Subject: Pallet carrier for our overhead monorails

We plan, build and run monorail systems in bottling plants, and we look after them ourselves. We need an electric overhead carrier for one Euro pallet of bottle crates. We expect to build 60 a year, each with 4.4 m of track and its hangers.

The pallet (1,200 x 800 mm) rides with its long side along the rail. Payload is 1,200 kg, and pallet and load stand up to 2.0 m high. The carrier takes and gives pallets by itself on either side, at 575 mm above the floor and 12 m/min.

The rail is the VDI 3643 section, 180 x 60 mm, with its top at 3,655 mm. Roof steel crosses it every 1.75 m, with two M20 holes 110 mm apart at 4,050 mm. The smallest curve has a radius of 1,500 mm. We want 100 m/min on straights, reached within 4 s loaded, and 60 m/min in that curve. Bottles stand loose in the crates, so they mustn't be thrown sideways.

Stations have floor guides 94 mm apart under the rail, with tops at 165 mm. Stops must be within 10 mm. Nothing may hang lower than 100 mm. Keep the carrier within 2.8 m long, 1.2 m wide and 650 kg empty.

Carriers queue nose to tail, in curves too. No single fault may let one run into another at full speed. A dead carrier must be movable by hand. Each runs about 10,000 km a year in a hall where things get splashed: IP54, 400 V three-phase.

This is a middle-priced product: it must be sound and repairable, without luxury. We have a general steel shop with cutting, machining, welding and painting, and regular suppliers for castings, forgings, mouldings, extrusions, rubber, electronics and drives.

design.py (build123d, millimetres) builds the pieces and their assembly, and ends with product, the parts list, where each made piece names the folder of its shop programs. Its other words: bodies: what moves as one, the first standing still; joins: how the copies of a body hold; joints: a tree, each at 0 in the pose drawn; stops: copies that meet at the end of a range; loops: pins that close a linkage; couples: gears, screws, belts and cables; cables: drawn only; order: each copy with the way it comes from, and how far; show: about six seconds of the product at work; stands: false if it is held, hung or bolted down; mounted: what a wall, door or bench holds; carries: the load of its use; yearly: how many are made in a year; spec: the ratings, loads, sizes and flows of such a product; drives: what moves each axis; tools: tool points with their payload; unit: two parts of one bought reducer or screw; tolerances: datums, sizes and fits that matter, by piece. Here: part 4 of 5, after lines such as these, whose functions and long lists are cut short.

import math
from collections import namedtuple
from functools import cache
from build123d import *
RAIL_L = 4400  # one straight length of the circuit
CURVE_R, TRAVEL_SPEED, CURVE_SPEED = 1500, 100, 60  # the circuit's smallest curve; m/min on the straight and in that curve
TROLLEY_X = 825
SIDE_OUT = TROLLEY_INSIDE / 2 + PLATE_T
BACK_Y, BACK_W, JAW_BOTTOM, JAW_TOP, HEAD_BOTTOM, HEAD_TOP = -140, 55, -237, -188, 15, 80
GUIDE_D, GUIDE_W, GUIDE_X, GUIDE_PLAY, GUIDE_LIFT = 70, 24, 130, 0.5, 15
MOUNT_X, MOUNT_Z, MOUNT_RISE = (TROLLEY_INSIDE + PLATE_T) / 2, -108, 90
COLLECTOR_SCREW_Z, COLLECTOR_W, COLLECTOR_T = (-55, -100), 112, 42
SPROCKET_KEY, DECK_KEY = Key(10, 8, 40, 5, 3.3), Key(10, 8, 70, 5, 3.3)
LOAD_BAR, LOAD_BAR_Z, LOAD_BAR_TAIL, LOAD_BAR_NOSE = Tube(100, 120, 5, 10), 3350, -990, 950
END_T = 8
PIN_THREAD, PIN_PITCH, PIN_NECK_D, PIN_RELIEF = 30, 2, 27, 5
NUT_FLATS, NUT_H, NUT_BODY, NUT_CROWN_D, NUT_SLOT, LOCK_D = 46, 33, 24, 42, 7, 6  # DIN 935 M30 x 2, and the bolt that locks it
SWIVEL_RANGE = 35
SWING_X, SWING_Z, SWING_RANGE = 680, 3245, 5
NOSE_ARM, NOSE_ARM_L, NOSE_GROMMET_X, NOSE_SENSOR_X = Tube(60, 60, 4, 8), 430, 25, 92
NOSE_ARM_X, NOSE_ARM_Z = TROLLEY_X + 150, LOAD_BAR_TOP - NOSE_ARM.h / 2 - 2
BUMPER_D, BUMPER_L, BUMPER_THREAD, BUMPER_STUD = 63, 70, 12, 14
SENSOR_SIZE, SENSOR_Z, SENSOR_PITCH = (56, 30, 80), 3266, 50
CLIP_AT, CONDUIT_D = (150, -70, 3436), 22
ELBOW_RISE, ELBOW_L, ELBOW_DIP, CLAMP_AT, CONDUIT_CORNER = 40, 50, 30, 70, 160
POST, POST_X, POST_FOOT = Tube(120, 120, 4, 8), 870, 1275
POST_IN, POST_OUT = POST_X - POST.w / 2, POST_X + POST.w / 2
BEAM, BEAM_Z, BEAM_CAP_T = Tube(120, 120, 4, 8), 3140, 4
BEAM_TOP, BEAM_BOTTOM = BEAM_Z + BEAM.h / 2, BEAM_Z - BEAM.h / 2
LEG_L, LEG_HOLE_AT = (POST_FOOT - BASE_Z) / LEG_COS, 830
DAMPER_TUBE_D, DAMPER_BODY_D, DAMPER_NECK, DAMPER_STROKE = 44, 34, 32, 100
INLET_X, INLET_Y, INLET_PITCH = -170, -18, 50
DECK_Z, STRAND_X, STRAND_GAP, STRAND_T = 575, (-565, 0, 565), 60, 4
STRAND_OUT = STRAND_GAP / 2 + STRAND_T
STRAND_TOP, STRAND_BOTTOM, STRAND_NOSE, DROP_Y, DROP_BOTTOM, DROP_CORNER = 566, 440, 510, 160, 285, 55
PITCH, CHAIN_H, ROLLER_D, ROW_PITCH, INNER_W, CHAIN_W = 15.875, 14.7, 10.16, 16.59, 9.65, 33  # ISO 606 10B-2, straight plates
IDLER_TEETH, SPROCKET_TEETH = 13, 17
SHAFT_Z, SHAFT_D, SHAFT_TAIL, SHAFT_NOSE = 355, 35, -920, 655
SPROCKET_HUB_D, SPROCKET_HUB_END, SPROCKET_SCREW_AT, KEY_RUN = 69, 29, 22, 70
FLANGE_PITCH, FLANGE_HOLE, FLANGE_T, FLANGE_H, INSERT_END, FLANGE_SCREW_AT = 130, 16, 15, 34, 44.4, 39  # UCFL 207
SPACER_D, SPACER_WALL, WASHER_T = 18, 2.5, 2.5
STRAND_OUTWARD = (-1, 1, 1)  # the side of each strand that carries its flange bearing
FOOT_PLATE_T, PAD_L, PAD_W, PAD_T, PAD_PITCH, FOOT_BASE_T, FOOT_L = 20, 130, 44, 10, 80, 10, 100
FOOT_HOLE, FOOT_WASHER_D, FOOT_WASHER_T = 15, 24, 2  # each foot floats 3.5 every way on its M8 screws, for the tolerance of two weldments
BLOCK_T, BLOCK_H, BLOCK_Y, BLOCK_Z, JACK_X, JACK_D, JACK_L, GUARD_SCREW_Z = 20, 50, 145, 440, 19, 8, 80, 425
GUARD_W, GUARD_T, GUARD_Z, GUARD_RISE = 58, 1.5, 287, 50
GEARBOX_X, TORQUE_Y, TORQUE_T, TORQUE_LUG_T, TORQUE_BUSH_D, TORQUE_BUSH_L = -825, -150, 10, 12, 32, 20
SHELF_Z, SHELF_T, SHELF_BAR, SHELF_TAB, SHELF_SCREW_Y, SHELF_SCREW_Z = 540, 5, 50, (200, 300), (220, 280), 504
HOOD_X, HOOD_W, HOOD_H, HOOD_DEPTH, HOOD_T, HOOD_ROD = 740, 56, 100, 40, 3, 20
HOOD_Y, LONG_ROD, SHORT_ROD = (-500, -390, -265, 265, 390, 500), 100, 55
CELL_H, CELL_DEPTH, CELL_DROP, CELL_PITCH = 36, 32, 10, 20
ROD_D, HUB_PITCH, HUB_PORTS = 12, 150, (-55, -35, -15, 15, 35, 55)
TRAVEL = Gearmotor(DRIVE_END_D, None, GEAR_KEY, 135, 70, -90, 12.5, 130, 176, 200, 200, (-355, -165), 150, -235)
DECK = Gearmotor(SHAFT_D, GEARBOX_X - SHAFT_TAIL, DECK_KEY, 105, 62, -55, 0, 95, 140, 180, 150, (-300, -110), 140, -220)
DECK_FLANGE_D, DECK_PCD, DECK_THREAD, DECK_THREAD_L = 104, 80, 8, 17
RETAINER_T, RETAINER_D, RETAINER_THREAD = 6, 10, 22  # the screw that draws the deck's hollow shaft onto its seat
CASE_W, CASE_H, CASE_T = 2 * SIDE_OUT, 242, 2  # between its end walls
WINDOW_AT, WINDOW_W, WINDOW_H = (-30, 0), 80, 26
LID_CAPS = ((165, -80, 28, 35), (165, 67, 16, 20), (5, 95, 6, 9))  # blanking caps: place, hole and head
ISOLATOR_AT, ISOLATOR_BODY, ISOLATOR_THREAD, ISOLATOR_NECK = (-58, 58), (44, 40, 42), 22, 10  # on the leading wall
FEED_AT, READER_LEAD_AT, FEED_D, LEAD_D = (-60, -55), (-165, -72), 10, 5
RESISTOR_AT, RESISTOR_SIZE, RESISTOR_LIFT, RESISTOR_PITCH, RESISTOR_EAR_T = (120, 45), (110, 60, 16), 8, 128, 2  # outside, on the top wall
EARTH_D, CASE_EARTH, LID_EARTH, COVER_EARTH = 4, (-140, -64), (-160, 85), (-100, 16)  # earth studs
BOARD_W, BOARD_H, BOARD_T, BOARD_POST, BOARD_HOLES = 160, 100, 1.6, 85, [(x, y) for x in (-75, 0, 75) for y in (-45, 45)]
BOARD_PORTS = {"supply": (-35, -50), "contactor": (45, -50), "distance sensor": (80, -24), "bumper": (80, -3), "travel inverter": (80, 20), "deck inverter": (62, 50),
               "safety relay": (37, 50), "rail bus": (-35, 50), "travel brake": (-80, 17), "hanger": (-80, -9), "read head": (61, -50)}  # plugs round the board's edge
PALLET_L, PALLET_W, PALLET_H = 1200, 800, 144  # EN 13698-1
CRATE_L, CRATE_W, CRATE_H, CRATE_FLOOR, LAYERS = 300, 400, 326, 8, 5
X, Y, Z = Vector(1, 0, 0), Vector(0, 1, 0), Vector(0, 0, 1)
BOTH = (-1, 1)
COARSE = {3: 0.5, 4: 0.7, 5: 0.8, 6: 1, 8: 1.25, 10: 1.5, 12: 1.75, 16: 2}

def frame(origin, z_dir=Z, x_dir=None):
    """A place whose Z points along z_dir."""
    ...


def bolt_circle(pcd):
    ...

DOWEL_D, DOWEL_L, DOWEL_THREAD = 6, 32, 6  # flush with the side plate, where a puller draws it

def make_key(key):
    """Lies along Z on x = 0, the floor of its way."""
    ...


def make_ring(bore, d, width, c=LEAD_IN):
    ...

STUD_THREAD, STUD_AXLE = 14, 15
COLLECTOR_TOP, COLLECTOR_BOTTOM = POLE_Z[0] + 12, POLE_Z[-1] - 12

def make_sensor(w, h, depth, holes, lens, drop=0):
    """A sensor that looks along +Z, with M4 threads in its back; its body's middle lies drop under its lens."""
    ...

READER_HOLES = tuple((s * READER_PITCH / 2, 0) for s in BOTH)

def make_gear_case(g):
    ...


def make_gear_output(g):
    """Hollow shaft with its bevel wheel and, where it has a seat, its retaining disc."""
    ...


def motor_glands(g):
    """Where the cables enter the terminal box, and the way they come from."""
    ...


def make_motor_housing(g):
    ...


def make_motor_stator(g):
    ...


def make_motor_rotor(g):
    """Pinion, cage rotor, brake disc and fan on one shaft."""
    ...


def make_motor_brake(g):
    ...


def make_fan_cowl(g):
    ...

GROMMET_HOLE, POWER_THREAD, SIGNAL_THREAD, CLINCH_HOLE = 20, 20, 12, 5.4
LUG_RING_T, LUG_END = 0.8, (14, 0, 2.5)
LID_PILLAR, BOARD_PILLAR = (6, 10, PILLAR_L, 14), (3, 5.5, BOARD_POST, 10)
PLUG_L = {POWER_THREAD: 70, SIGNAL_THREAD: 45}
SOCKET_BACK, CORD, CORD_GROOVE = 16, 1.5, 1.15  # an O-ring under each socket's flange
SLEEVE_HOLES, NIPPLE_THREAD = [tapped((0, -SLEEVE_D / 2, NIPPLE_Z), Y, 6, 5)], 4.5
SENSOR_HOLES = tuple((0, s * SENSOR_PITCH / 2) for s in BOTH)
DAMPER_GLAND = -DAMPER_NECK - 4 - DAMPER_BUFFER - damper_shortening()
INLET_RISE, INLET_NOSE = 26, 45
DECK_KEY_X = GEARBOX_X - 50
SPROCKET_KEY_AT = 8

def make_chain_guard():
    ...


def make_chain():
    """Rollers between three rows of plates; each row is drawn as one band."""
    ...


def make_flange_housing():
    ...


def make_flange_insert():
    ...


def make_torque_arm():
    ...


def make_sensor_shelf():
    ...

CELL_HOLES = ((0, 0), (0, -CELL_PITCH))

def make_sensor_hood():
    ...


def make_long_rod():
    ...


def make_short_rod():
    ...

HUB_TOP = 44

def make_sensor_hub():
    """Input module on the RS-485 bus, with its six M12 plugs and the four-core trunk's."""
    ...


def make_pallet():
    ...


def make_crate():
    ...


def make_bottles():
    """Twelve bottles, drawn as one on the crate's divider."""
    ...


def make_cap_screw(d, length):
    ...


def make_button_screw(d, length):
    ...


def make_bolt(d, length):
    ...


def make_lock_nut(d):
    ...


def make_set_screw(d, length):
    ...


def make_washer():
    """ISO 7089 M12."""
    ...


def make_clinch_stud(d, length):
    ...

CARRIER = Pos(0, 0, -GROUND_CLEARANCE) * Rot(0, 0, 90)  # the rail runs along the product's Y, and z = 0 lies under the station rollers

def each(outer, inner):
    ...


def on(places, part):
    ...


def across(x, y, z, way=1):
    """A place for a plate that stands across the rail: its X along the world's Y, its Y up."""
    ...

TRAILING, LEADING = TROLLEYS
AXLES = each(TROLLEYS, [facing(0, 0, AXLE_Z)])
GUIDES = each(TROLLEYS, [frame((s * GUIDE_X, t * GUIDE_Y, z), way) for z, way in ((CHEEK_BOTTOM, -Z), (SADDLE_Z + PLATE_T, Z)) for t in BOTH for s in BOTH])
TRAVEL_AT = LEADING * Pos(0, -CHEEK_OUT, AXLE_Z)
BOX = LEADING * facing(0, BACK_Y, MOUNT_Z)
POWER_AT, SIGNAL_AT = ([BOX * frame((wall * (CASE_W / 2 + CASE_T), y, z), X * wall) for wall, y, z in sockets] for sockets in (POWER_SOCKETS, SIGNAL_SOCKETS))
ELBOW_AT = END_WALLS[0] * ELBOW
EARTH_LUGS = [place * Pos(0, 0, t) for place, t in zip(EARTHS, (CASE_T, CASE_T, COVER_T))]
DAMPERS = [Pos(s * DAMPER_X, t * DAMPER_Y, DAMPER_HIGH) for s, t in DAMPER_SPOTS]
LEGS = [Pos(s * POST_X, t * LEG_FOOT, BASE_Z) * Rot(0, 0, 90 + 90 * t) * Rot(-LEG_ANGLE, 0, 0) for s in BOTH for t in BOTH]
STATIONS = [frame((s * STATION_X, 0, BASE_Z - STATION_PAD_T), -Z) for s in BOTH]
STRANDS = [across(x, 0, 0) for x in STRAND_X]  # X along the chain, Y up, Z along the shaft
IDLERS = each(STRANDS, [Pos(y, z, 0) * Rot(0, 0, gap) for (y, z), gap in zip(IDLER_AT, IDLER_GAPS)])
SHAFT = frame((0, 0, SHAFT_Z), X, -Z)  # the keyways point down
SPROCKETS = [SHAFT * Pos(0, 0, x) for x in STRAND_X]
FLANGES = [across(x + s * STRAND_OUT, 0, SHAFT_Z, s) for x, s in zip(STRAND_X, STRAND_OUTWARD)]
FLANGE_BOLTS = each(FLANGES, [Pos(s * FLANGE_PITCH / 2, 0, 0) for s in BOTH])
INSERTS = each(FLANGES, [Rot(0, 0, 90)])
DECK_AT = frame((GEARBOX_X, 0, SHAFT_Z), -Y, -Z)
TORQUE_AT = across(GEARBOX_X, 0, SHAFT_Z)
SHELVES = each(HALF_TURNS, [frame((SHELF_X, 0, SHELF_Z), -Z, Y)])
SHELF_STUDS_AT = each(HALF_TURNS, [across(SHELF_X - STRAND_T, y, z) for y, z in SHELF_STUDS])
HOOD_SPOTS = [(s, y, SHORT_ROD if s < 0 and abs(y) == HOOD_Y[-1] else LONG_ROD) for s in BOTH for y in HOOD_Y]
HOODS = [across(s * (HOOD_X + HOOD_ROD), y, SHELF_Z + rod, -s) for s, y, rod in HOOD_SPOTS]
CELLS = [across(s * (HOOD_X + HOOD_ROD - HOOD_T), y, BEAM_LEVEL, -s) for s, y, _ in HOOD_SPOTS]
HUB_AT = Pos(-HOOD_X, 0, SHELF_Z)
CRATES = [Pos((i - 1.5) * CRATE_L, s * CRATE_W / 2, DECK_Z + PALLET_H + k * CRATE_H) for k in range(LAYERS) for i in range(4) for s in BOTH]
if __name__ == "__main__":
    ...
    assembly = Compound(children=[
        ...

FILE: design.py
        *on(each(SPROCKETS, [Pos(SHAFT_D / 2 - SPROCKET_KEY.depth, 0, SPROCKET_KEY_AT)]), make_key(SPROCKET_KEY)),  # Sprocket key
        *on(each(SPROCKETS, [frame((SHAFT_D / 2 - SPROCKET_KEY.depth + SPROCKET_KEY.h + 8, 0, SPROCKET_SCREW_AT), X)]), make_set_screw(6, 8)),  # Sprocket set screw
        *on(FLANGES, make_flange_housing()),  # Flange housing
        *on(INSERTS, make_flange_insert()),  # Flange insert
        *on(each(INSERTS, [frame((-SHAFT_D / 2 - 8, 0, FLANGE_SCREW_AT), -X)]), make_set_screw(8, 8)),  # Insert set screw
        *on(each(FLANGE_BOLTS, [Pos(0, 0, FLANGE_T)]), make_washer()),  # Flange washer
        *on(each(FLANGE_BOLTS, [Pos(0, 0, FLANGE_T + WASHER_T)]), make_bolt(12, 110)),  # Flange bolt
        *on(each(FLANGE_BOLTS, [frame((0, 0, -2 * STRAND_OUT), -Z)]), make_lock_nut(12)),  # Flange nut
        *on(STRANDS, make_chain()),  # Chain
        *on([Pos(x, 0, GUARD_Z) * Rot(0, 0, 90) for x in STRAND_X], make_chain_guard()),  # Chain guard
        *on([frame((x, s * (BLOCK_Y + BLOCK_T / 2 + GUARD_T), GUARD_SCREW_Z), Y * s) for x in STRAND_X for s in BOTH], make_button_screw(6, 12)),  # Guard screw

        CARRIER * DECK_AT * make_gear_case(DECK),  # Deck gear case-1
        CARRIER * DECK_AT * make_gear_output(DECK),  # Deck bevel wheel-1
        CARRIER * DECK_AT * make_motor_housing(DECK),  # Deck motor housing-1
        CARRIER * DECK_AT * make_motor_stator(DECK),  # Deck stator-1
        CARRIER * DECK_AT * make_motor_rotor(DECK),  # Deck rotor-1
        CARRIER * DECK_AT * make_motor_brake(DECK),  # Deck brake-1
        CARRIER * DECK_AT * make_fan_cowl(DECK),  # Deck fan cowl-1
        CARRIER * SHAFT * Pos(SHAFT_D / 2 - DECK_KEY.depth, 0, DECK_KEY_X) * make_key(DECK_KEY),  # Deck key-1
        CARRIER * DECK_AT * frame((0, -DECK.seat - RETAINER_T, 0), -Y) * make_cap_screw(RETAINER_D, 25),  # Retaining screw-1
        CARRIER * TORQUE_AT * make_torque_arm(),  # Torque arm-1
        *on([TORQUE_AT * Pos(y, z, TORQUE_T) for y, z in bolt_circle(DECK_PCD)], make_cap_screw(DECK_THREAD, 25)),  # Torque arm screw
        CARRIER * across(-POST_IN - TORQUE_BUSH_L, TORQUE_Y, SHAFT_Z) * make_ring(12.2, TORQUE_BUSH_D, TORQUE_BUSH_L),  # Torque bush-1
        CARRIER * across(-POST_IN - TORQUE_BUSH_L, TORQUE_Y, SHAFT_Z, -1) * make_cap_screw(12, 35),  # Torque screw-1

        *on(SHELVES, make_sensor_shelf()),  # Sensor shelf
        *on(SHELF_STUDS_AT, make_clinch_stud(6, 20)),  # Shelf stud
        *on(each(SHELF_STUDS_AT, [Pos(0, 0, STRAND_T + SHELF_T)]), make_lock_nut(6)),  # Shelf nut
        *on([Pos(s * HOOD_X, y, SHELF_Z) for s, y, rod in HOOD_SPOTS if rod == LONG_ROD], make_long_rod()),  # Long rod
        *on([Pos(s * HOOD_X, y, SHELF_Z) for s, y, rod in HOOD_SPOTS if rod == SHORT_ROD], make_short_rod()),  # Short rod
        *on(HOODS, make_sensor_hood()),  # Sensor hood
        *on([frame((s * HOOD_X, y, SHELF_Z + (rod + HOOD_T if up > 0 else -SHELF_T)), Z * up) for up in BOTH for s, y, rod in HOOD_SPOTS], make_cap_screw(6, 12)),  # Rod screw
        *on(CELLS[:6], make_sensor(20, CELL_H, CELL_DEPTH, CELL_HOLES, 14, CELL_DROP)),  # Photocell
        *on(CELLS[6:], make_sensor(44, 48, 11, CELL_HOLES, 40)),  # Reflector
        *on(each(CELLS, [frame((x, y, -HOOD_T), -Z) for x, y in CELL_HOLES]), make_button_screw(4, 10)),  # Hood screw
        CARRIER * HUB_AT * make_sensor_hub(),  # Sensor hub-1
        *on([HUB_AT * Pos(0, s * HUB_PITCH / 2, 6) for s in BOTH], make_cap_screw(5, 12)),  # Hub screw

        CARRIER * Pos(0, 0, DECK_Z) * make_pallet(),  # Pallet-1
        *on(CRATES, make_crate()),  # Crate
        *on(each(CRATES, [Pos(0, 0, CRATE_FLOOR)]), make_bottles()),  # Bottles
    ])


# ---------------------------------------------------------------- the product

def some(name, *numbers):
    return [f"{name}-{n}" for n in numbers]


def run(name, last, first=1):
    return some(name, *range(first, last + 1))


def share(name, count, k):
    """The copies of the k-th of several like assemblies, counted from 0."""
    return run(name, count * (k + 1), count * k + 1)


def spot(place, point=(0, 0, 0)):
    return list((place * Pos(*point)).position)


def point_of(point):
    """A point of the layout, in the product's frame."""
    return [round(c, 4) for c in spot(CARRIER, point)]


def way_of(way):
    return [round(c, 6) for c in Vector(*way).rotate(Axis.Z, CARRIER.orientation.Z)]


def made(name, material, finish):
    return {name: {"folder": name.lower().replace(" ", "_").replace("-", "_"), "material": material, "finish": finish}}


def bought(name, finish, grams, material="steel", **more):
    return {"bought": name, "finish": finish, "material": material, "grams": grams, **more}


def thread(male, d, start, end, pitch=None):
    return {"male": male, "d": d, "pitch": pitch or COARSE[d], "from": list(start), "to": list(end)}


COUPLING = ((0, 0, 5), (0, 0, 16))  # where a plug's coupling nut screws onto its socket


def socket_threads(d, pitch):
    return [thread(True, d, (0, 0, 0), (0, 0, -SOCKET_BACK), pitch), thread(True, d, *COUPLING, pitch)]


def pillar_threads(d, _, length, depth):
    return [thread(False, d, (0, 0, 0), (0, 0, depth)), thread(False, d, (0, 0, length), (0, 0, length - depth))]


def back_threads(holes, depth):
    return [thread(False, 4, (x, y, 0), (x, y, depth)) for x, y in holes]


YELLOW, MOTOR_GREY, LIGHT_GREY, ZINC, BLACK = "#e2cd3c paint", "#52627a paint", "#b9c1cd paint", "zinc steel", "black plastic"
S235, S355, CRMO, DC01, GALVANISED = "mild steel S235", "structural steel S355", "alloy steel 42CrMo4", "steel DC01", "galvanised steel DX51D"
TRAVEL_UNIT = "monorail brake motor with bevel gearbox and clutch, clutch lever with 20 eye, 1.5 kW at 50 Hz, 400 V at 87 Hz, ratio 17.5, brake 24 V 5 Nm, flange with spigot 62, through-bored hollow shaft, IP54"
DECK_UNIT = "hollow-shaft brake motor with bevel gearbox, 400 V 0.75 kW, ratio 32, brake 24 V 5 Nm, IP54"
GEARMOTOR_PARTS = ("gear case", "bevel wheel", "motor housing", "stator", "rotor", "brake", "fan cowl")
GEARMOTOR_FIXED = ("gear case", "motor housing", "stator", "brake", "fan cowl")


def gearmotor_pieces(name, unit, grams, threads=()):
    finishes = (MOTOR_GREY, "steel", MOTOR_GREY, "copper", "steel", "blackened steel", MOTOR_GREY)
    pieces = {f"{name} {part}": bought(unit, finish, mass) for part, finish, mass in zip(GEARMOTOR_PARTS, finishes, grams)}
    pieces[f"{name} gear case"]["threads"] = list(threads)
    return pieces


COLLECTOR_THREADS = [thread(False, 6, (0, BACK_Y, z), (0, BACK_Y + 14, z)) for z in COLLECTOR_SCREW_Z]
STUD_THREADS = [thread(True, 12, (0, 0, 0), (0, 0, -STUD_THREAD))]
CONDUCTORS, WHEEL_UNIT = "six-pole conductor rail 500 V 50 A", "drive wheel 225 x 60, polyurethane on cast iron, bore 40 H7 with keyway"
GUIDE_UNIT, STATION_UNIT = "guide roller 70 x 24, polyurethane on a ball bearing, stud M12", "guide roller 90 x 24, polyurethane on a ball bearing, stud M12"
DAMPER_UNIT, IDLER_UNIT = "hydraulic damper with rubber end buffer, stroke 100, eyes 10", "idler sprocket 10B-2, 13 teeth, on ball bearings, bore 12"
POWER_UNIT, SIGNAL_UNIT, INLET_UNIT = "keyed hybrid panel connector with O-ring, 12 poles and earth, 400 V 16 A", "keyed panel connector M12 with O-ring, 8 poles, 2 A", "keyed connector with angled metal hood, 12 poles and earth, 400 V 10 A"
SWING_UNIT, ISOLATOR_UNIT = "sealed maintenance-free spherical plain bearing GE35-UK-2RS, PTFE lined", "padlockable main switch, three poles, 400 V 25 A, with sealed front IP65"
CRATE_UNIT = "crate with twelve full bottles"

PIECES = {
    **made("Rail", "aluminium 6063-T6", "aluminium"),
    **{name: entry for piece in ("Rail bracket", "Bracket foot") for name, entry in made(piece, S355, "#a9bccb paint").items()},
    **{name: entry for piece in ("Side plate", "Cheek", "Drive cheek", "Lower bracket", "Bearing cap", "Strike plate", "Nose flange", "Load bar", "Swivel sleeve", "Swing pad", "Fork lug",
                                 "Swing eye") for name, entry in made(piece, S355, YELLOW).items()},
    **{name: entry for piece in ("Yoke arm", "Damper lug", "Nose plate", "Nose arm", "Nose cap", "Tail plate", "Target plate", "Top beam", "Beam cap", "Post", "Knee", "Leg", "Gusset", "Base end tube",
                                 "Base long tube", "Cross arm", "Roller pad", "Foot pad", "Torque lug", "Strand plate", "Chain bed", "Cross tube", "Foot post", "Middle post", "Foot plate",
                                 "Tension block", "Bearing spacer") for name, entry in made(piece, S235, YELLOW).items()},
    **{name: entry for piece in ("Idle axle", "Drive axle", "Swivel pin", "Swivel collar", "Swing pin") for name, entry in made(piece, CRMO, "blackened steel").items()},
    **{name: entry for piece in ("Wheel spacer", "Swing spacer", "Keeper plate", "Torque arm", "Sensor shelf", "Long rod", "Short rod") for name, entry in made(piece, S235, ZINC).items()},
    **{name: entry for piece in ("Trolley cover", "Conduit bracket", "Sensor bracket", "Sensor hood", "Chain guard") for name, entry in made(piece, GALVANISED, ZINC).items()},
    **made("Deck shaft", "steel C45", "steel"),
    **made("Wear strip", "HDPE", BLACK),
    **{name: entry for piece in ("Controller case", "Socket wall", "Switch wall", "Controller lid") for name, entry in made(piece, DC01, LIGHT_GREY).items()},
    **made("Heat sink", "aluminium 6063-T6", "black anodised aluminium"),
    **made("Lid gasket", "foam", "black rubber"),
    **made("Display window", "acrylic", "#c8203c plastic"),
    **made("Control board", "FR4", "green plastic"),

    **gearmotor_pieces("Travel", TRAVEL_UNIT, (9000, 2800, 4500, 7500, 4500, 3000, 700)),
    **gearmotor_pieces("Deck", DECK_UNIT, (4500, 1600, 2600, 4200, 2600, 1700, 400), [thread(False, DECK_THREAD, (x, 0, z), (x, -DECK_THREAD_L, z)) for x, z in bolt_circle(DECK_PCD)]),
    "Conductor comb": bought(CONDUCTORS, "#59616e plastic", 7000, "PVC"),
    "Conductor bar": bought(CONDUCTORS, "copper", 820, "copper"),
    "Comb hanger": bought("sliding hanger clip for a six-pole comb", "grey plastic", 16, "PA6-GF30"),
    "Comb anchor": bought("fixed-point pad for a six-pole comb", "grey plastic", 13, "PA6-GF30"),
    "Code strip": bought("self-adhesive position code strip 28 wide", "light grey plastic", 170, "PET"),
    "Collector": bought("current collector, six poles with doubled carbon shoes, 500 V 25 A", BLACK, 900, "PA6-GF30"),
    "Earth collector": bought("earthing collector, one pole with doubled carbon shoes", BLACK, 500, "PA6-GF30", threads=COLLECTOR_THREADS),
    "Position reader": bought("code strip read head, RS-485, 24 V 2 W", BLACK, 150, "ABS", threads=back_threads(READER_HOLES, 9)),
    "Wheel bearing outer ring": bought("ball bearing 6207-2RS", "steel", 150),
    "Wheel bearing inner ring": bought("ball bearing 6207-2RS", "steel", 140),
    "Wheel centre": bought(WHEEL_UNIT, "#8d98ab paint", 7600, "cast iron"),
    "Wheel tyre": bought(WHEEL_UNIT, "#4a4248 plastic", 700, "polyurethane"),
    "Wheel key": bought("parallel key DIN 6885 A 12 x 8 x 50", "steel", 36),
    "Gear key": bought("parallel key DIN 6885 A 8 x 7 x 70", "steel", 30),
    "Sprocket key": bought("parallel key DIN 6885 A 10 x 8 x 40", "steel", 24),
    "Deck key": bought("parallel key DIN 6885 A 10 x 8 x 70", "steel", 43),
    "Guide stud": bought(GUIDE_UNIT, ZINC, 95, threads=STUD_THREADS),
    "Guide roller": bought(GUIDE_UNIT, "#c9bcb4 plastic", 220, "polyurethane"),
    "Station stud": bought(STATION_UNIT, ZINC, 95, threads=STUD_THREADS),
    "Station roller": bought(STATION_UNIT, "#54342a plastic", 320, "polyurethane"),
    "Upper bush": bought("self-lubricating flanged bronze bush 40 x 44 x 40", "bronze", 110, "phosphor bronze"),
    "Lower bush": bought("self-lubricating bronze bush 40 x 44 x 40", "bronze", 90, "phosphor bronze"),
    "Thrust housing washer": bought("thrust ball bearing 51108", "steel", 75),
    "Thrust shaft washer": bought("thrust ball bearing 51108", "steel", 45),
    "Swivel nut": bought("castle nut DIN 935 M30 x 2", ZINC, 260, threads=[thread(False, PIN_THREAD, (0, 0, 0), (0, 0, NUT_BODY), PIN_PITCH)]),
    "Grease nipple": bought("grease nipple DIN 71412 A M6, short thread", ZINC, 3, threads=[thread(True, 6, (0, 0, 0), (0, 0, -NIPPLE_THREAD))]),
    "Swing bearing outer ring": bought(SWING_UNIT, "steel", 120),
    "Swing bearing inner ring": bought(SWING_UNIT, "steel", 110),
    "Circlip": bought("circlip DIN 472 55 x 2", "blackened steel", 9, "spring steel", flexible=True),
    "Damper rod": bought(DAMPER_UNIT, "black paint", 650),
    "Damper cylinder": bought(DAMPER_UNIT, "black paint", 950),
    "Damper buffer": bought(DAMPER_UNIT, "black rubber", 25, "rubber"),
    "Bumper": bought("cellular polyurethane buffer 63 x 70, 350 J, with two positively opening contacts 24 V 1 A and stud M12", "black rubber", 260, "polyurethane",
                     threads=[thread(True, BUMPER_THREAD, (0, 0, 0), (0, 0, -BUMPER_STUD))]),
    "Target reflector": bought("self-adhesive retro-reflective sheet", "#ccd6ee plastic", 190, "acrylic"),
    "Distance sensor": bought("two-channel optical safety distance sensor, range 6 m, with two stop contacts, RS-485, 24 V 2 W", "#17646e plastic", 200, "ABS",
                              threads=back_threads(SENSOR_HOLES, 9)),
    "Photocell": bought("retro-reflective photocell 24 V 0.7 W, PNP", "#2a5fa8 plastic", 45, "ABS", threads=back_threads(CELL_HOLES, 9)),
    "Reflector": bought("prism reflector 44 x 48 with brass inserts", "light grey plastic", 22, "acrylic", threads=back_threads(CELL_HOLES, 9)),
    "Sensor hub": bought("M12 input module for six PNP sensors, RS-485 with termination, 24 V 1 W, IP67", BLACK, 220, "PA6-GF30"),
    "Terminal block": bought("shrouded terminal block, six ways with earthing foot, 500 V 24 A", "grey plastic", 110, "PA6"),
    "Contactor": bought("contactor 400 V 12 A with motor fuses and auxiliary contact 24 V 4 A, coil 24 V 3 W", "dark grey plastic", 380, "PA6-GF30"),
    "Safety relay": bought("two-channel safety relay with monitored restart and three force-guided outputs 24 V 3 A, supply 24 V 2 W", "yellow plastic", 170, "PA6"),
    "Power supply": bought("fused PELV power supply 400 V to 24 V 5 A", "aluminium", 480, "aluminium"),
    "Bus coupler": bought("fused and isolated (4 kV) monorail rail-bus coupler, 48 V line, 128 stations, RS-485, 24 V 2 W", "grey plastic", 140, "PA6"),
    "Travel inverter": bought("cold-plate inverter 400 V 3 kW, 7.2 A, with brake chopper, two-channel safe torque off, isolated thermistor input and RS-485", "dark grey plastic", 1100, "aluminium"),
    "Deck inverter": bought("cold-plate inverter 400 V 0.75 kW, 2.4 A, with two-channel safe torque off and RS-485", "dark grey plastic", 800, "aluminium"),
    "Brake resistor": bought("aluminium-housed brake resistor 150 ohm, 100 W, IP65", "aluminium", 250, "aluminium"),
    "Isolator body": bought(ISOLATOR_UNIT, "dark grey plastic", 110, "PA6", threads=[thread(True, ISOLATOR_THREAD, (0, 0, 0), (0, 0, ISOLATOR_NECK), 1.5)]),
    "Isolator handle": bought(ISOLATOR_UNIT, "red plastic", 40, "PA6", threads=[thread(False, ISOLATOR_THREAD, (0, 0, 0), (0, 0, ISOLATOR_NECK + 1), 1.5)]),
    "Vent plug": bought("snap-in breather with a membrane, IP65, for a 20 hole", "black rubber", 6, "rubber"),
    **{f"{size} lid cap": bought(f"snap-in sealing cap for a {hole} hole", finish, grams, "rubber")
       for size, (*_, hole, _), finish, grams in zip(("Large", "Middle", "Small"), LID_CAPS, ("light grey rubber", "black rubber", "black rubber"), (6, 2, 0.3))},
    "Controller seal": bought("self-centring bonded seal M6, captive on its screw", ZINC, 0.5),
    "Lamp lens": bought("lens with light guide for an 8 hole", "clear", 1, "PC"),
    "Pillar": bought("hexagon pillar M6 x 105, tapped at both ends", ZINC, 65, threads=pillar_threads(*LID_PILLAR)),
    "Power socket": bought(POWER_UNIT, "nickel", 60, "brass", threads=socket_threads(POWER_THREAD, 1.5)),
    "Power plug": bought(POWER_UNIT, BLACK, 110, "PA6", threads=[thread(False, POWER_THREAD, *COUPLING, 1.5)]),
    "Angled plug": bought("keyed hybrid plug with angled hood for conduit 22, 12 poles and earth, 400 V 16 A", BLACK, 130, "PA6", threads=[thread(False, POWER_THREAD, *COUPLING, 1.5)]),
    "Power seal": bought(POWER_UNIT, "black rubber", 0.2, "rubber NBR"),
    "Signal seal": bought(SIGNAL_UNIT, "black rubber", 0.1, "rubber NBR"),
    "Signal socket": bought(SIGNAL_UNIT, "nickel", 18, "brass", threads=socket_threads(SIGNAL_THREAD, 1)),
    "Signal plug": bought(SIGNAL_UNIT, BLACK, 20, "PA6", threads=[thread(False, SIGNAL_THREAD, *COUPLING, 1)]),
    "Inlet socket": bought(INLET_UNIT, "dark grey paint", 50, "zinc"),
    "Inlet plug": bought(INLET_UNIT, "dark grey paint", 110, "zinc"),
    "Feed grommet": bought("sealing grommet for a 20 hole and a 10 cable", "black rubber", 2, "rubber"),
    **{name: bought("sealing grommet for a 20 hole and a 5 cable", "black rubber", 2, "rubber") for name in ("Reader grommet", "Resistor grommet")},
    "Arm grommet": bought("rubber grommet for a 12 hole", "black rubber", 1, "rubber"),
    "Leg grommet": bought("rubber grommet for a 40 hole", "black rubber", 5, "rubber"),
    "Earth lug": bought("crimped ring terminal M4", "tin", 1, "copper"),
    "Side dowel": bought("dowel pin with pulling thread ISO 8735 6 x 32", "steel", 6, threads=[thread(False, 4, (0, 0, 0), (0, 0, -DOWEL_THREAD))]),
    "Board stand-off": bought("hexagon pillar M3 x 85, tapped at both ends", ZINC, 16, threads=pillar_threads(*BOARD_PILLAR)),
    "Conduit clip": bought("conduit clip 22", BLACK, 8, "PA6"),
    "Conduit clamp": bought("pipe clamp DIN 3015-1 for 22", BLACK, 30, "PP"),
    "Levelling foot": bought("bolt-down levelling foot M16", ZINC, 420, threads=[thread(True, 16, (0, 0, FOOT_BASE_T + 16), (0, 0, FOOT_L))]),
    "Foot screw": bought("hexagon screw M8 x 20 with captive large washer, ISO 10644", ZINC, 19, threads=[thread(True, 8, (0, 0, 0), (0, 0, FOOT_WASHER_T - 20))]),
    "Idler sleeve": bought(IDLER_UNIT, ZINC, 80),
    "Idler": bought(IDLER_UNIT, "blackened steel", 520),
    "Sprocket": bought("sprocket 10B-2, 17 teeth, hardened, bore 35 H7 with keyway, hub faced to length", "blackened steel", 1050,
                       threads=[thread(False, 6, (SHAFT_D / 2 + SPROCKET_KEY.hub, 0, SPROCKET_SCREW_AT), (SPROCKET_HUB_D / 2, 0, SPROCKET_SCREW_AT))]),
    "Chain": bought("duplex roller chain 10B-2 with straight plates and a joining link", "blackened steel", 4300),
    "Flange housing": bought("two-bolt flange ball bearing UCFL 207", "dark grey paint", 900, "cast iron"),
    "Flange insert": bought("two-bolt flange ball bearing UCFL 207", "steel", 480, threads=[thread(False, 8, (-SHAFT_D / 2, 0, FLANGE_SCREW_AT), (-23.5, 0, FLANGE_SCREW_AT))]),
    "Torque bush": bought("bonded torque-arm bush 12 x 32 x 20 with steel sleeves", "blackened steel", 55),
    "Pallet": bought("Euro pallet 1200 x 800", "#8a5a44 paint", 25000, "pine", prop=True),
    "Crate": bought(CRATE_UNIT, "#14428a plastic", 1500, "HDPE", prop=True),
    "Bottles": bought(CRATE_UNIT, "#d8d8e6 plastic", 16500, "glass", prop=True),

    # Screws that have no lock nut are set with medium threadlocker, which also seals those in the controller's walls.
    **{name: {"bought": size} for name, size in {
        "Rail screw": "ISO4762 M10x30", "Hanger screw": "ISO10642 M4x12", "Comb screw": "ISO7380 M4x16", "Side screw": "ISO4762 M10x40", "Cap screw": "ISO4017 M8x20",
        "Cover screw": "ISO7380 M6x12", "Gearbox screw": "ISO4762 M10x30", "Retaining screw": "ISO4762 M10x25", "Clinch nut": "CLINCH M4", "Module screw": "ISO4762 M4x10",
        "Reader screw": "ISO7380 M4x10", "Power socket nut": "ISO4035 M20x1.5", "Signal socket nut": "ISO4035 M12x1", "Board screw": "ISO4762 M3x8",
        "Lid screw": "ISO7380 M6x12", "Keeper screw": "ISO4762 M6x16", "Sensor bracket screw": "ISO4762 M4x10", "Distance sensor screw": "ISO7380 M4x10",
        "Target stud": "STUD M6x20", "Target nut": "ISO7040 M6", "Clip screw": "ISO4762 M5x10", "Damper bolt": "ISO4017 M10x60", "Damper nut": "ISO7040 M10", "Inlet screw": "ISO4762 M4x10",
        "Foot nut": "ISO4035 M16", "Strip screw": "ISO10642 M4x20", "Idler bolt": "ISO4017 M12x90", "Idler nut": "ISO7040 M12", "Jack screw": "ISO4017 M8x80",
        "Sprocket set screw": "ISO4026 M6x8", "Insert set screw": "ISO4026 M8x8", "Flange bolt": "ISO4017 M12x110", "Flange nut": "ISO7040 M12", "Guard screw": "ISO7380 M6x12",
        "Torque arm screw": "ISO4762 M8x25", "Torque screw": "ISO4762 M12x35", "Shelf stud": "STUD M6x20", "Rod screw": "ISO4762 M6x12", "Hood screw": "ISO7380 M4x10", "Hub screw": "ISO4762 M5x12",
        "Shelf nut": "ISO7040 M6", "Jack nut": "ISO4035 M8", "Flange washer": "ISO7089 M12", "Sink screw": "ISO4762 M4x12", "Earth stud": "STUD M4x12", "Earth nut": "ISO10511 M4",
        "Strike screw": "ISO4762 M10x50", "Controller screw": "ISO4762 M6x12", "Pillar stud": "STUD M6x12", "Board stud": "STUD M3x10", "Collector stud": "STUD M6x16", "Collector nut": "ISO7040 M6",
        "Resistor stud": "STUD M4x12", "Resistor nut": "ISO10511 M4", "Lock bolt": "ISO4762 M6x55", "Lock nut": "ISO7040 M6", "Fork bolt": "ISO4017 M12x55", "Fork nut": "ISO7040 M12",
        "Eye bolt": "ISO4017 M12x55", "Eye nut": "ISO7040 M12", "Conduit stud": "STUD M6x16", "Conduit nut": "ISO7040 M6", "Clamp screw": "ISO4762 M6x50", "Clamp nut": "ISO7040 M6",
    }.items()},
}

# Bodies

AXLE_NAMES = ("Idle axle-1", "Drive axle-1")
TROLLEY_NAMES, WHEEL_NAMES, SIDES = ("trailing trolley", "drive trolley"), ("trailing wheel", "drive wheel"), (1, 2)
TRAVEL_COPIES, DECK_COPIES = ([f"{name} {part}-1" for part in GEARMOTOR_PARTS] for name in ("Travel", "Deck"))
CHEEK_NAMES = ("Cheek-1", "Cheek-2", "Drive cheek-1", "Cheek-3")
MODULE_COPIES = ["Terminal block-1", "Contactor-1", "Power supply-1", "Bus coupler-1", "Safety relay-1", "Travel inverter-1", "Deck inverter-1"]
LID_CAP_COPIES = ["Large lid cap-1", "Middle lid cap-1", "Small lid cap-1"]
PER_LAYER = len(CRATES) // LAYERS
LOAD_COPIES = ["Pallet-1", *run("Crate", len(CRATES)), *run("Bottles", len(CRATES))]


def every(**counts):
    return [copy for name, count in counts.items() for copy in run(name.replace("_", " "), count)]

def trolley_frame(k):
    counts = {"Side plate": 2, "Lower bracket": 1, "Side screw": 12, "Strike screw": 4, "Side dowel": 12, "Wheel bearing outer ring": 2, "Guide stud": 8,
              "Swivel pin": 1, "Swivel collar": 1, "Swivel nut": 1, "Lock bolt": 1, "Lock nut": 1, "Thrust shaft washer": 1}
    return [*CHEEK_NAMES[2 * k:2 * k + 2], *[copy for name, count in counts.items() for copy in share(name, count, k)]]


BODIES = {
    "track": every(Rail=1, Rail_bracket=3, Bracket_foot=3),
    "trailing trolley": [*trolley_frame(0), *every(Bearing_cap=2, Cap_screw=8, Trolley_cover=1, Cover_screw=6, Earth_collector=1, Strike_plate=1), "Earth stud-3", "Earth lug-3", "Earth nut-3"],
    "drive trolley": [*trolley_frame(1), "Bearing cap-3", *share("Cap screw", 4, 2), *[f"Travel {part}-1" for part in GEARMOTOR_FIXED], *MODULE_COPIES, *LID_CAP_COPIES, *run("Board stand-off", 6),
                      *every(Gearbox_screw=4, Controller_case=1, Socket_wall=1, Switch_wall=1, Controller_screw=4, Controller_seal=4, Pillar_stud=4, Pillar=4, Clinch_nut=10, Module_screw=10, Heat_sink=1, Sink_screw=8,
                             Brake_resistor=1, Resistor_stud=2, Resistor_nut=2, Resistor_grommet=1, Isolator_body=1, Isolator_handle=1, Vent_plug=2, Earth_stud=2, Earth_lug=2, Earth_nut=2,
                             Collector=1, Collector_stud=2, Collector_nut=2, Position_reader=1, Reader_screw=2, Feed_grommet=1, Reader_grommet=1,
                             Power_socket=2, Power_plug=1, Angled_plug=1, Power_seal=2, Power_socket_nut=2, Signal_socket=3, Signal_plug=3, Signal_seal=3, Signal_socket_nut=3,
                             Conduit_bracket=1, Conduit_stud=2, Conduit_nut=2, Conduit_clamp=1, Clamp_screw=2, Clamp_nut=2,
                             Controller_lid=1, Lid_gasket=1, Display_window=1, Lamp_lens=4, Control_board=1, Board_stud=6, Board_screw=6, Lid_screw=4,
                             Nose_flange=1, Nose_arm=1, Nose_cap=1, Bumper=1, Arm_grommet=1, Sensor_bracket=1, Sensor_bracket_screw=2, Distance_sensor=1, Distance_sensor_screw=2)],
    **{WHEEL_NAMES[k]: [AXLE_NAMES[k], *share("Wheel bearing inner ring", 2, k), *[f"Wheel {part}-{k + 1}" for part in ("key", "centre", "tyre", "spacer")], *["Gear key-1", "Travel bevel wheel-1"] * k] for k in (0, 1)},
    "travel rotor": ["Travel rotor-1"],
    **{f"guide roller {n}": some("Guide roller", n) for n in range(1, 17)},
    "load bar": [*every(Load_bar=1, Swivel_sleeve=2, Grease_nipple=2, Upper_bush=2, Lower_bush=2, Thrust_housing_washer=2, Yoke_arm=4, Swing_pad=2, Fork_lug=4, Fork_bolt=8, Fork_nut=8,
                        Swing_pin=2, Swing_spacer=2, Swing_bearing_inner_ring=2, Keeper_plate=2, Keeper_screw=4, Nose_plate=1, Tail_plate=1,
                        Target_plate=1, Target_reflector=1, Target_stud=4, Target_nut=4, Conduit_clip=1, Clip_screw=1, Damper_lug=4, Damper_bolt=4, Damper_nut=4)],
    "hanger": [*every(Top_beam=1, Beam_cap=2, Post=2, Knee=2, Leg=4, Gusset=4, Base_end_tube=2, Base_long_tube=2, Cross_arm=2, Swing_eye=2, Eye_bolt=4, Eye_nut=4, Swing_bearing_outer_ring=2, Circlip=2, Roller_pad=2,
                      Station_stud=2, Foot_pad=4, Torque_lug=1, Inlet_socket=1, Inlet_plug=1, Inlet_screw=2, Leg_grommet=2, Strand_plate=6, Chain_bed=3, Cross_tube=2, Foot_post=4, Middle_post=2, Foot_plate=4,
                      Tension_block=6, Bearing_spacer=6, Levelling_foot=4, Foot_nut=4, Foot_screw=8, Wear_strip=3, Strip_screw=15, Idler_sleeve=12, Idler_bolt=12, Idler_nut=12, Jack_screw=12, Jack_nut=12,
                      Flange_housing=3, Flange_washer=6, Flange_bolt=6, Flange_nut=6, Chain=3, Chain_guard=3, Guard_screw=6, Torque_arm=1, Torque_arm_screw=4, Torque_bush=1, Torque_screw=1, Sensor_shelf=2,
                      Shelf_stud=8, Shelf_nut=8, Long_rod=10, Short_rod=2, Sensor_hood=12, Rod_screw=24, Photocell=6, Reflector=6, Hood_screw=24, Sensor_hub=1, Hub_screw=2),
               *share("Swing pad", 2, 1), *[copy for name in ("Damper lug", "Damper bolt", "Damper nut") for copy in share(name, 4, 1)], *[f"Deck {part}-1" for part in GEARMOTOR_FIXED]],
    **{f"damper rod {n}": [f"Damper rod-{n}", f"Damper buffer-{n}"] for n in range(1, 5)},
    **{f"damper cylinder {n}": some("Damper cylinder", n) for n in range(1, 5)},
    **{f"station roller {n}": some("Station roller", n) for n in SIDES},
    "deck shaft": [*every(Deck_shaft=1, Sprocket=3, Sprocket_key=3, Sprocket_set_screw=3, Flange_insert=3, Insert_set_screw=3, Deck_key=1), "Deck bevel wheel-1", "Retaining screw-1"],
    "deck rotor": ["Deck rotor-1"],
    **{f"idler {n}": some("Idler", n) for n in range(1, 13)},
    "load": LOAD_COPIES,
}


def joined(kind, *pairs):
    return [[a, b, kind] for a, b in pairs]


def to(other, copies):
    return [(copy, other) for copy in copies]


CASE_STUDS = every(Clinch_nut=10, Earth_stud=1, Pillar_stud=4, Board_stud=6, Collector_stud=2, Resistor_stud=2)
JOINS = [
    # MAG fillet and butt welds: load bar and nose
    *joined("weld", *to("Load bar-1", every(Swivel_sleeve=2, Yoke_arm=4, Swing_pad=2, Nose_plate=1, Tail_plate=1)), *zip(run("Damper lug", 4), run("Yoke arm", 4)),
            *to("Nose arm-1", every(Nose_flange=1, Nose_cap=1))),
    # rail brackets
    *joined("weld", *zip(run("Bracket foot", 3), run("Rail bracket", 3))),
    # hanger
    *joined("weld", *to("Top beam-1", [*every(Post=2, Knee=2, Beam_cap=2), *share("Swing pad", 2, 1)]), ("Torque lug-1", "Base end tube-1"),
            *[pair for k in (0, 1) for pair in [*to(f"Post-{k + 1}", [f"Knee-{k + 1}", f"Cross arm-{k + 1}", *share("Leg", 2, k), *share("Gusset", 2, k)]),
                                                *to(f"Base end tube-{k + 1}", [*share("Leg", 2, k), f"Roller pad-{k + 1}", *run("Base long tube", 2)]),
                                                *[(gusset, leg) for gusset in share("Gusset", 2, k) for leg in share("Leg", 2, k)], *to(f"Cross arm-{k + 1}", share("Damper lug", 2, k + 2)),
                                                *to(f"Base long tube-{k + 1}", [*some("Foot pad", k + 1, k + 3), *some("Leg", k + 1, k + 3)])]]),
    # deck frame
    *joined("weld", *zip(run("Foot plate", 4), run("Foot post", 4)),
            *[pair for n in SIDES for pair in to(f"Cross tube-{n}", [*some("Foot post", n, n + 2), f"Middle post-{n}"])],
            *[(piece, plate) for k, posts in enumerate((run("Foot post", 2), run("Middle post", 2), run("Foot post", 4, 3))) for plate in share("Strand plate", 2, k)
              for piece in [*posts, f"Chain bed-{k + 1}", *share("Tension block", 2, k), *share("Bearing spacer", 2, k)]]),
    # TIG seams, closed all round: controller
    *joined("weld", *to("Controller case-1", every(Socket_wall=1, Switch_wall=1))),
    *joined("press", *[pair for k in (0, 1) for pair in [*zip(share("Side dowel", 12, k), [seat for seat in (*CHEEK_NAMES[2 * k:2 * k + 2], f"Lower bracket-{k + 1}") for _ in BOTH] * 2),
                                                         *to(AXLE_NAMES[k], share("Wheel bearing inner ring", 2, k))]],
            *[(f"{a}-{n}", f"{b}-{n}") for n in SIDES for a, b in (("Swivel pin", "Lower bracket"), ("Upper bush", "Swivel sleeve"), ("Lower bush", "Swivel sleeve"), ("Swing bearing outer ring", "Swing eye"))],
            ("Torque bush-1", "Torque arm-1")),
    *joined("press", *to("Controller case-1", CASE_STUDS), *to("Socket wall-1", run("Conduit stud", 2)), ("Earth stud-2", "Controller lid-1"), ("Earth stud-3", "Trolley cover-1"),
            *to("Target plate-1", run("Target stud", 4)), *to("Strand plate-1", share("Shelf stud", 4, 0)), *to("Strand plate-6", share("Shelf stud", 4, 1))),
    *joined("snap", *zip(run("Circlip", 2), run("Swing eye", 2)), *to("Controller case-1", every(Feed_grommet=1, Reader_grommet=1, Resistor_grommet=1, Vent_plug=2)), ("Arm grommet-1", "Nose arm-1"),
            *zip(run("Leg grommet", 2), run("Leg", 2)), *to("Controller lid-1", LID_CAP_COPIES)),
    # here each only rests on the one below
    *joined("rests", *zip(run("Crate", len(CRATES)), ["Pallet-1"] * PER_LAYER + run("Crate", len(CRATES)))),
    *joined("glue", ("Code strip-1", "Rail-1"), ("Target reflector-1", "Target plate-1"), *to("Controller lid-1", every(Lid_gasket=1, Display_window=1, Lamp_lens=4))),
]


def hinge(name, parent, at, axis, moves=None, **more):
    return {"name": name, "type": "hinge", "on": parent, "moves": moves or name, "at": point_of(at), "axis": way_of(axis), **more}


def slide(name, parent, at, axis, travel, moves=None, **more):
    return {"name": name, "type": "slide", "on": parent, "moves": moves or name, "at": point_of(at), "axis": way_of(axis), "range": [-travel, travel], **more}


TRAVEL_RANGE = RAIL_L / 2 - TROLLEY_X - SIDE_OUT - 75  # the circuit is endless and has no stops; this is the run on the length of rail drawn
TRANSFER_RANGE = STRAND_NOSE + PALLET_W / 2
CURVE_SWING = math.degrees(math.atan((CURVE_SPEED * 1000 / 60 / CURVE_R) ** 2 * math.sqrt(CURVE_R ** 2 - TROLLEY_X ** 2) / 9810))
CHAIN_FEED = SPROCKET_TEETH * PITCH / 360  # mm a degree of the deck shaft
JOINTS = [
    slide("travel", "track", spot(LEADING), X, TRAVEL_RANGE, "drive trolley"),
    # Both swivels reach 33.4 degrees in the smallest curve; on the straight rail drawn they stay at 0
    hinge("drive swivel", "drive trolley", (TROLLEY_X, 0, LOAD_BAR_Z), Z, "load bar", range=[-SWIVEL_RANGE, SWIVEL_RANGE]),
    slide("trailing travel", "track", spot(TRAILING), X, TRAVEL_RANGE, "trailing trolley"),
    # The hanger hangs plumb by its own weight, and swings out in curves against the dampers: by CURVE_SWING at CURVE_SPEED, short of their buffers.
    hinge("swing", "load bar", (SWING_X, 0, SWING_Z), X, "hanger", range=[-SWING_RANGE, SWING_RANGE], holds_by="load"),
    hinge("deck shaft", "hanger", (0, 0, SHAFT_Z), X),
    slide("transfer", "hanger", (0, 0, DECK_Z), Y, TRANSFER_RANGE, "load", lifts_off=True, comes_out=True),
    hinge("travel rotor", "drive trolley", spot(TRAVEL_AT, (-TRAVEL.neck, TRAVEL.axis_y, TRAVEL.axis_z)), X),
    hinge("deck rotor", "hanger", spot(DECK_AT, (-DECK.neck, DECK.axis_y, DECK.axis_z)), Z),
    *[hinge(WHEEL_NAMES[k], TROLLEY_NAMES[k], spot(AXLES[k]), Y) for k in (0, 1)],
    *[hinge(f"guide roller {k + 1}", TROLLEY_NAMES[k // 8], spot(place, (0, 0, GUIDE_LIFT + 10)), Z) for k, place in enumerate(GUIDES)],
    *[hinge(f"station roller {k + 1}", "hanger", spot(place, (0, 0, GUIDE_LIFT + 10)), Z) for k, place in enumerate(STATIONS)],
    *[hinge(f"idler {k + 1}", "hanger", spot(place), X) for k, place in enumerate(IDLERS)],
    *[hinge(f"damper rod {k + 1}", "load bar", spot(place), X) for k, place in enumerate(DAMPERS)],
    *[slide(f"damper cylinder {k + 1}", f"damper rod {k + 1}", spot(place, (0, 0, DAMPER_GLAND)), Z, DAMPER_STROKE / 2) for k, place in enumerate(DAMPERS)],
]


def cable(d, *corners, finish="black rubber", r=None):
    """A cable through corners (body, point), each rounded to a bend of radius r."""
    points, through = [Vector(point_of(point)) for _, point in corners], []
    ways = [(b - a).normalized() for a, b in zip(points, points[1:])]
    for (body, _), point, before, after in zip(corners[1:], points[1:], ways, ways[1:]):
        tangent = (r or 3.3 * d) * math.tan(math.radians(before.get_angle(after)) / 2)
        through += [[body, list(point - before * tangent), list(before)], [body, list(point + after * tangent), list(after)]]
    return {"d": d, "finish": finish, "through": [[corners[0][0], list(points[0]), list(ways[0])], *through, [corners[-1][0], list(points[-1]), list(ways[-1])]]}


def along(body, *points):
    return [(body, point) for point in points]


def wire(d, *points, finish="black rubber"):
    """A cable in the controller's coordinates."""
    return cable(d, *along("drive trolley", *[spot(BOX, point) for point in points]), finish=finish)


def port(name, run_out):
    """A plug at the board's edge, and a point straight out from it."""
    x, y = BOARD_PORTS[name]
    plug, out = Vector(x + WINDOW_AT[0], y + WINDOW_AT[1], WIRE_Z), Vector(int(2 * x / BOARD_W), int(2 * y / BOARD_H))
    return [plug, plug + out * run_out]


def gland(place, g, k=0):
    at, way, _, length = motor_glands(g)[k]
    return spot(place, Vector(at) + way * length)


def motor_lead(d, plug, k):
    start, end = spot(*plug), gland(TRAVEL_AT, TRAVEL, k)
    return cable(d, *along("drive trolley", start, (end[0], start[1], start[2]), (end[0], end[1], start[2] + 15), end))


def down_the_post(d, s, *rest):
    """From the inlet through the top beam, the trailing post and one of its legs. A corrugated sleeve guards it in the beam's holes; that isn't drawn."""
    leg, y = LEGS[s > 0], INLET_Y + s * 7
    return cable(d, *along("hanger", (INLET_X, y, BEAM_TOP), (INLET_X, y, BEAM_Z), (-POST_X, s * 9, BEAM_Z), (-POST_X, s * 9, POST_FOOT + 400), spot(leg, (0, 0, LEG_L + 12)),
                           spot(leg, (0, -8, LEG_HOLE_AT + 32)), spot(leg, (0, 80, LEG_HOLE_AT - 57)), *rest))


def photocell_lead(k):
    y, port, lane = HOOD_Y[k], HUB_PORTS[k], HOOD_ROD + 14 - HOOD_X
    low, high, outlet = SHELF_Z + 4 + 5 * min(k, 5 - k), SHELF_Z + HUB_TOP + 18, Vector(spot(CELLS[k], (0, -CELL_DROP - CELL_H / 2, CELL_DEPTH - 5)))
    return cable(4, *along("hanger", (-HOOD_X, port, SHELF_Z + HUB_TOP), (-HOOD_X, port, high), (lane, port, high), (lane, port, low), (lane, y, low), (lane, y, outlet.Z - 22), outlet))


def nose_lead(plug, lane, z, end_x):
    """From a plug on the leading wall, round the nose flange and into the nose's middle plane."""
    start, turn_x = spot(plug, SIGNAL_END), NOSE_ARM_X + NOSE_GROMMET_X
    clear = start[0] + 20
    return cable(LEAD_D, *along("drive trolley", start, (clear, start[1], start[2]), (clear, lane, start[2]), (clear, lane, z), (turn_x, lane, z), (turn_x, 0, z), (end_x, 0, z)))


EARTH_GREEN = "#7fb82a plastic"
POWER_END, SIGNAL_END = (0, 0, PLUG_L[POWER_THREAD]), (0, 0, PLUG_L[SIGNAL_THREAD])
DECK_GLAND, WIRE_Z = gland(DECK_AT, DECK), CASE_T + BOARD_POST + BOARD_T + 3
SOCKET_X, ISOLATOR_X = CASE_W / 2 + CASE_T - SOCKET_BACK, CASE_W / 2 - ISOLATOR_BODY[2]
CABLES = [
    # collector to terminal block and isolator; from there to the 24 V supply, and through the contactor to the two inverters
    wire(FEED_D, (FEED_AT[0], COLLECTOR_BOTTOM - MOUNT_Z, -36), (*FEED_AT, -36), (*FEED_AT, 35), (-130, FEED_AT[1], 35), (-130, -90, 35)),
    wire(8, (-110, -102, 46), (-110, -102, 82), (120, -102, 82), (ISOLATOR_X, -74, 70)),
    wire(6, (ISOLATOR_X, -56, 45), (40, -56, 45), (15, -67, 45)),
    wire(8, (ISOLATOR_X, -76, 50), (120, -76, 50)),
    wire(8, (100, -69.5, 25), (100, -34, 25)),
    wire(8, (52.5, 20, 40), (40.5, 20, 40)),
    # inverters to the motor sockets and the brake resistor
    wire(8, (97, 70, 62), (85, 82, 62), (-110, 82, 62), (-161, 55, 55), (-SOCKET_X, 55, 55)),
    wire(7, (-23.5, 16, 55), (-120, 16, 55), (-161, -57, 53), (-SOCKET_X, -57, 53)),
    wire(LEAD_D, (RESISTOR_AT[0], 70, RESISTOR_AT[1]), (RESISTOR_AT[0], CASE_H / 2 + RESISTOR_LIFT, RESISTOR_AT[1])),
    # command and message bars: terminal block to the bus coupler
    wire(LEAD_D, (-100, -90, 20), (-100, -70, 20), (-85, -20, 20), (-85, 89, 20)),
    # earth: terminal block to case, to 0 V, and in a long loop to the lid; trailing collector to its cover
    cable(3, *along("drive trolley", spot(EARTH_LUGS[0], LUG_END), spot(EARTH_LUGS[0], (26, 0, 2.5))), finish=EARTH_GREEN),
    wire(3, (-93, -108, 20), (-60, -108, 20), finish=EARTH_GREEN),
    cable(3, *along("drive trolley", spot(EARTH_LUGS[1], LUG_END), spot(EARTH_LUGS[1], (60, 0, 2.5)),
                    *[spot(BOX, point) for point in ((150, 85, 100), (150, 60, 100), (-140, 60, 100), (-140, -102, 100), (-140, -102, 46))]), finish=EARTH_GREEN),
    cable(3, *along("trailing trolley", spot(EARTH_LUGS[2], LUG_END), spot(EARTH_LUGS[2], (-COVER_EARTH[0] - COLLECTOR_W / 2, 0, 2.5))), finish=EARTH_GREEN),
    # control board: 24 V, contactor's coil and auxiliary contact on one feed, safety relay, inverters, bus coupler, read head, travel brake, deck brake with sensor hub, distance sensor, bumper
    wire(4, *port("supply", 35), (-50, -85, 68), finish="red plastic"),
    wire(4, *port("contactor", 30), (75, -80, WIRE_Z), (75, -80, 68), finish="blue plastic"),
    wire(5, *port("safety relay", 53), (7, 103, 72), finish="yellow plastic"),
    wire(4, *port("deck inverter", 15), (32, 65, 72), finish="grey plastic"),
    wire(4, *port("travel inverter", 55), (105, 20, 72), finish="grey plastic"),
    wire(4, *port("rail bus", 45), (-65, 95, 46), finish="grey plastic"),
    wire(LEAD_D, *port("read head", 18), (5, -68, 77), (*READER_LEAD_AT, 77), (*READER_LEAD_AT, -20), (READER_LEAD_AT[0], -52, -20)),
    wire(4, *port("travel brake", 25), (-168, 0, 55), (-SOCKET_X, 0, 55), finish="blue plastic"),
    wire(5, *port("hanger", 34), (-170, -51, 59), (-SOCKET_X, -51, 59), finish="grey plastic"),
    wire(4, *port("distance sensor", 40), (160, -5, 80), (SOCKET_X, -5, 80), finish="grey plastic"),
    wire(4, *port("bumper", 40), (160, 40, 80), (SOCKET_X, 40, 80), finish="grey plastic"),
    # travel motor with its thermistor, and its brake
    motor_lead(11, (POWER_AT[0], POWER_END), 0),
    motor_lead(5, (SIGNAL_AT[0], SIGNAL_END), 1),
    # from its clamp the conduit to the hanger hangs in a loop that lets the trolley swivel
    cable(CONDUIT_D, *along("drive trolley", *[spot(ELBOW_AT, (x, 0, ELBOW_RISE)) for x in (ELBOW_L, CONDUIT_CORNER)]),
          *along("load bar", (465, -175, 3125), (275, -95, 3112), (235, CLIP_AT[1], CLIP_AT[2]), (95, CLIP_AT[1], CLIP_AT[2]), (10, CLIP_AT[1], 3295)),
          *along("hanger", (-70, INLET_Y, BEAM_TOP + INLET_RISE), (INLET_X + INLET_NOSE, INLET_Y, BEAM_TOP + INLET_RISE))),
    # deck motor with its brake
    down_the_post(11, 1, (DECK_GLAND[0], DECK_GLAND[1], DECK_GLAND[2] + 70), DECK_GLAND),
    down_the_post(8, -1, (-HOOD_X, 0, 810), (-HOOD_X, 0, SHELF_Z + HUB_TOP + 10)),
    *[photocell_lead(k) for k in range(6)],
    # distance sensor and bumper
    nose_lead(SIGNAL_AT[1], -170, SENSOR_Z, NOSE_ARM_X + NOSE_SENSOR_X - SENSOR_SIZE[0] / 2),
    nose_lead(SIGNAL_AT[2], -110, NOSE_ARM_Z, NOSE_ARM_X + NOSE_ARM_L + END_T - BUMPER_STUD),
]

# Order of assembly


def put(copies, way=None, travel=60, path=None, **more):
    step = {"put": [copies] if isinstance(copies, str) else list(copies), **more}
    if path:
        return step | {"path": [way_of(move) for move in path]}
    return step | ({"from": way_of(way), "travel": travel} if way is not None else {})


def group(name, *steps):
    return {"group": name, "steps": list(steps)}


def both_ways(copies, way, travel=60):
    """The first half of the copies from the negative side, the second from the positive."""
    return [put(copies[:len(copies) // 2], -way, travel), put(copies[len(copies) // 2:], way, travel)]


def in_turn(copies, way, travel=60):
    """Odd copies from the negative side, even ones from the positive."""
    return [put(copies[::2], -way, travel), put(copies[1::2], way, travel)]


def cheek_steps(n):
    out, k, cap = Y * (-1) ** n, (n - 1) // 2, min(n, 3)
    studs = range(8 * k + 2 * ((n - 1) % 2) + 1, 8 * k + 2 * ((n - 1) % 2) + 3)
    closing = [] if n == 3 else [put(f"Bearing cap-{cap}", out), put(share("Cap screw", 4, cap - 1), out)]
    return group(f"cheek {n}", put(CHEEK_NAMES[n - 1]), *closing, *[put([f"Guide stud-{i}", f"Guide roller-{i}"], -Z) for i in studs])


def trolley_steps(k):
    """The bearings are pressed onto the bare axle by their inner rings, and the cheeks slide over them."""
    n, out, screws = k + 1, X * BOTH[k], share("Side screw", 12, k)
    drive = [put(TRAVEL_COPIES, -Y, 200), put(run("Gearbox screw", 4), -Y, 130), put("@controller", -Y, 200), *[put(f"@sealed screw {i}", -Y, 120) for i in range(1, 5)],
             put("@lid", -Y), put(run("Lid screw", 4), -Y)]
    return [
        cheek_steps(2 * k + 1), cheek_steps(2 * k + 2),
        group(f"axle {n}", put(AXLE_NAMES[k]), put(f"Wheel key-{n}", X), put([f"Wheel centre-{n}", f"Wheel tyre-{n}"], -Y, 230), put(f"Wheel spacer-{n}", -Y, 170),
              *[put([f"Wheel bearing outer ring-{i}", f"Wheel bearing inner ring-{i}"], Y * (-1) ** i, 140) for i in (2 * k + 1, 2 * k + 2)], *[put("Gear key-1", X)] * k),
        group(f"lower bracket {n}", put(f"Lower bracket-{n}"), put(f"Swivel pin-{n}", Z, 250),
              *[put([f"Guide stud-{i}", f"Guide roller-{i}"], Z) for i in range(8 * k + 5, 8 * k + 9)]),
        group(f"trolley {n}", put(f"@cheek {2 * k + 1}"), put(f"@axle {n}", Y, 260), put(f"@cheek {2 * k + 2}", Y), put(f"Side plate-{2 * k + 1}", -X, 25), put(f"@lower bracket {n}", X, 30),
              put(f"Side plate-{2 * k + 2}", X, 25), *both_ways(share("Side dowel", 12, k), X), put(screws[:8], -out), put(screws[8:], out),
              put("@nose" if k else "Strike plate-1", out, 80), put(share("Strike screw", 4, k), out), *(drive if k else [put("@cover", -Y, 200), put(run("Cover screw", 4), -Y)])),
    ]


def swing_steps(k):
    """Eye, pin and fork go together on the hanger; the fork is bolted under the load bar when the hanger is lifted."""
    n, out = k + 1, X * BOTH[k]
    return [put(f"Swing eye-{n}", Z), put(share("Eye bolt", 2, k), Z, 70), put(share("Eye nut", 2, k), -Z, 30), put([f"Swing bearing outer ring-{n}", f"Swing bearing inner ring-{n}"], out, 40),
            put(f"Circlip-{n}", out, 30), put(f"Swing pin-{n}", -out, 90), *both_ways(run("Swing spacer", 2), X) * k, put(f"Fork lug-{2 * n - 1}", -out), put(f"Fork lug-{2 * n}", out),
            put(f"Keeper plate-{n}", Z, 30), put(share("Keeper screw", 2, k), -out, 30)]


STUDDED, CLAMP_UP = some("Strand plate", 1, 6), Z.rotate(Axis.X, ELBOW_DIP)


def earthing(n, way):
    """The stud comes from outside the sheet, lug and nut from the other side."""
    return [put(f"Earth stud-{n}", way), put(f"Earth lug-{n}", -way, 120), put(f"Earth nut-{n}", -way, 120)]


def strand_frame(k, posts):
    a, b = (f"@{plate}" if plate in STUDDED else plate for plate in share("Strand plate", 2, k))
    return group(f"strand {k + 1}", put(a), put([f"Chain bed-{k + 1}", *posts, *share("Tension block", 2, k), *share("Bearing spacer", 2, k)], X, 80), put(b, X))


def strand_drive(k):
    n, out = k + 1, X * STRAND_OUTWARD[k]
    return [put(f"Sprocket key-{n}", path=[list(-out * KEY_RUN), [0, 0, -40]]), put(f"Sprocket set screw-{n}", -Z, 80),
            put(share("Flange washer", 2, k), out), put(share("Flange bolt", 2, k), out, 120), put(share("Flange nut", 2, k), -out, 30), put(f"Insert set screw-{n}", -Z)]


def a_frame(k):
    n, out = k + 1, X * BOTH[k]
    return group(f"end frame {n}", put(f"Base end tube-{n}"), *in_turn(share("Leg", 2, k), Y), put(f"Post-{n}", Z), put(f"Gusset-{2 * k + 1}", out), put(f"Gusset-{2 * k + 2}", -out),
                 put(f"Cross arm-{n}", -out), put(share("Damper lug", 2, k + 2), out), put(f"Roller pad-{n}", -Z))


ORDER = [
    group("lid", put("Controller lid-1"), *earthing(2, -Y), put(["Lid gasket-1", "Display window-1"], Y), put([*run("Lamp lens", 4), *LID_CAP_COPIES], -Y)),
    group("socket wall", put("Socket wall-1"), put(run("Conduit stud", 2), X)),
    group("case", put("Controller case-1"), put(every(Clinch_nut=10, Earth_stud=1, Pillar_stud=4, Board_stud=6), Y), put(run("Collector stud", 2), -Y), put(run("Resistor stud", 2), -Z, 20),
          put("@socket wall", -X), put("Switch wall-1", X)),
    group("controller", put("@case"), *earthing(1, Y)[1:], put(every(Feed_grommet=1, Reader_grommet=1), Y), put("Resistor grommet-1", Z), put(run("Vent plug", 2), -Z),
          put("Brake resistor-1", Z), put(run("Resistor nut", 2), Z),
          *[step for name, n, way in (("Power", 1, -X), ("Power", 2, -X), ("Signal", 1, -X), ("Signal", 2, X), ("Signal", 3, X))
            for step in (put([f"{name} socket-{n}", f"{name} seal-{n}"], way), put(f"{name} socket nut-{n}", -way, 20))],
          put("Conduit bracket-1", -X), put(run("Conduit nut", 2), -X), put(["Power plug-1", "Angled plug-1", "Signal plug-1"], -X), put(some("Signal plug", 2, 3), X),
          put("Conduit clamp-1", CLAMP_UP), put(run("Clamp screw", 2), CLAMP_UP), put(run("Clamp nut", 2), -CLAMP_UP, 20),
          put(["Collector-1", "Position reader-1", "Heat sink-1"], Y), put(run("Collector nut", 2), Y, 140), put(run("Reader screw", 2), -Y, 120),
          put(MODULE_COPIES, -Y, 120), put(every(Module_screw=10, Sink_screw=8), -Y, 120), put("Isolator body-1", path=[-X * 14, -Y * 80]), put("Isolator handle-1", X),
          put([*run("Pillar", 4), *run("Board stand-off", 6)], -Y, 120), put("Control board-1", -Y), put(run("Board screw", 6), -Y)),
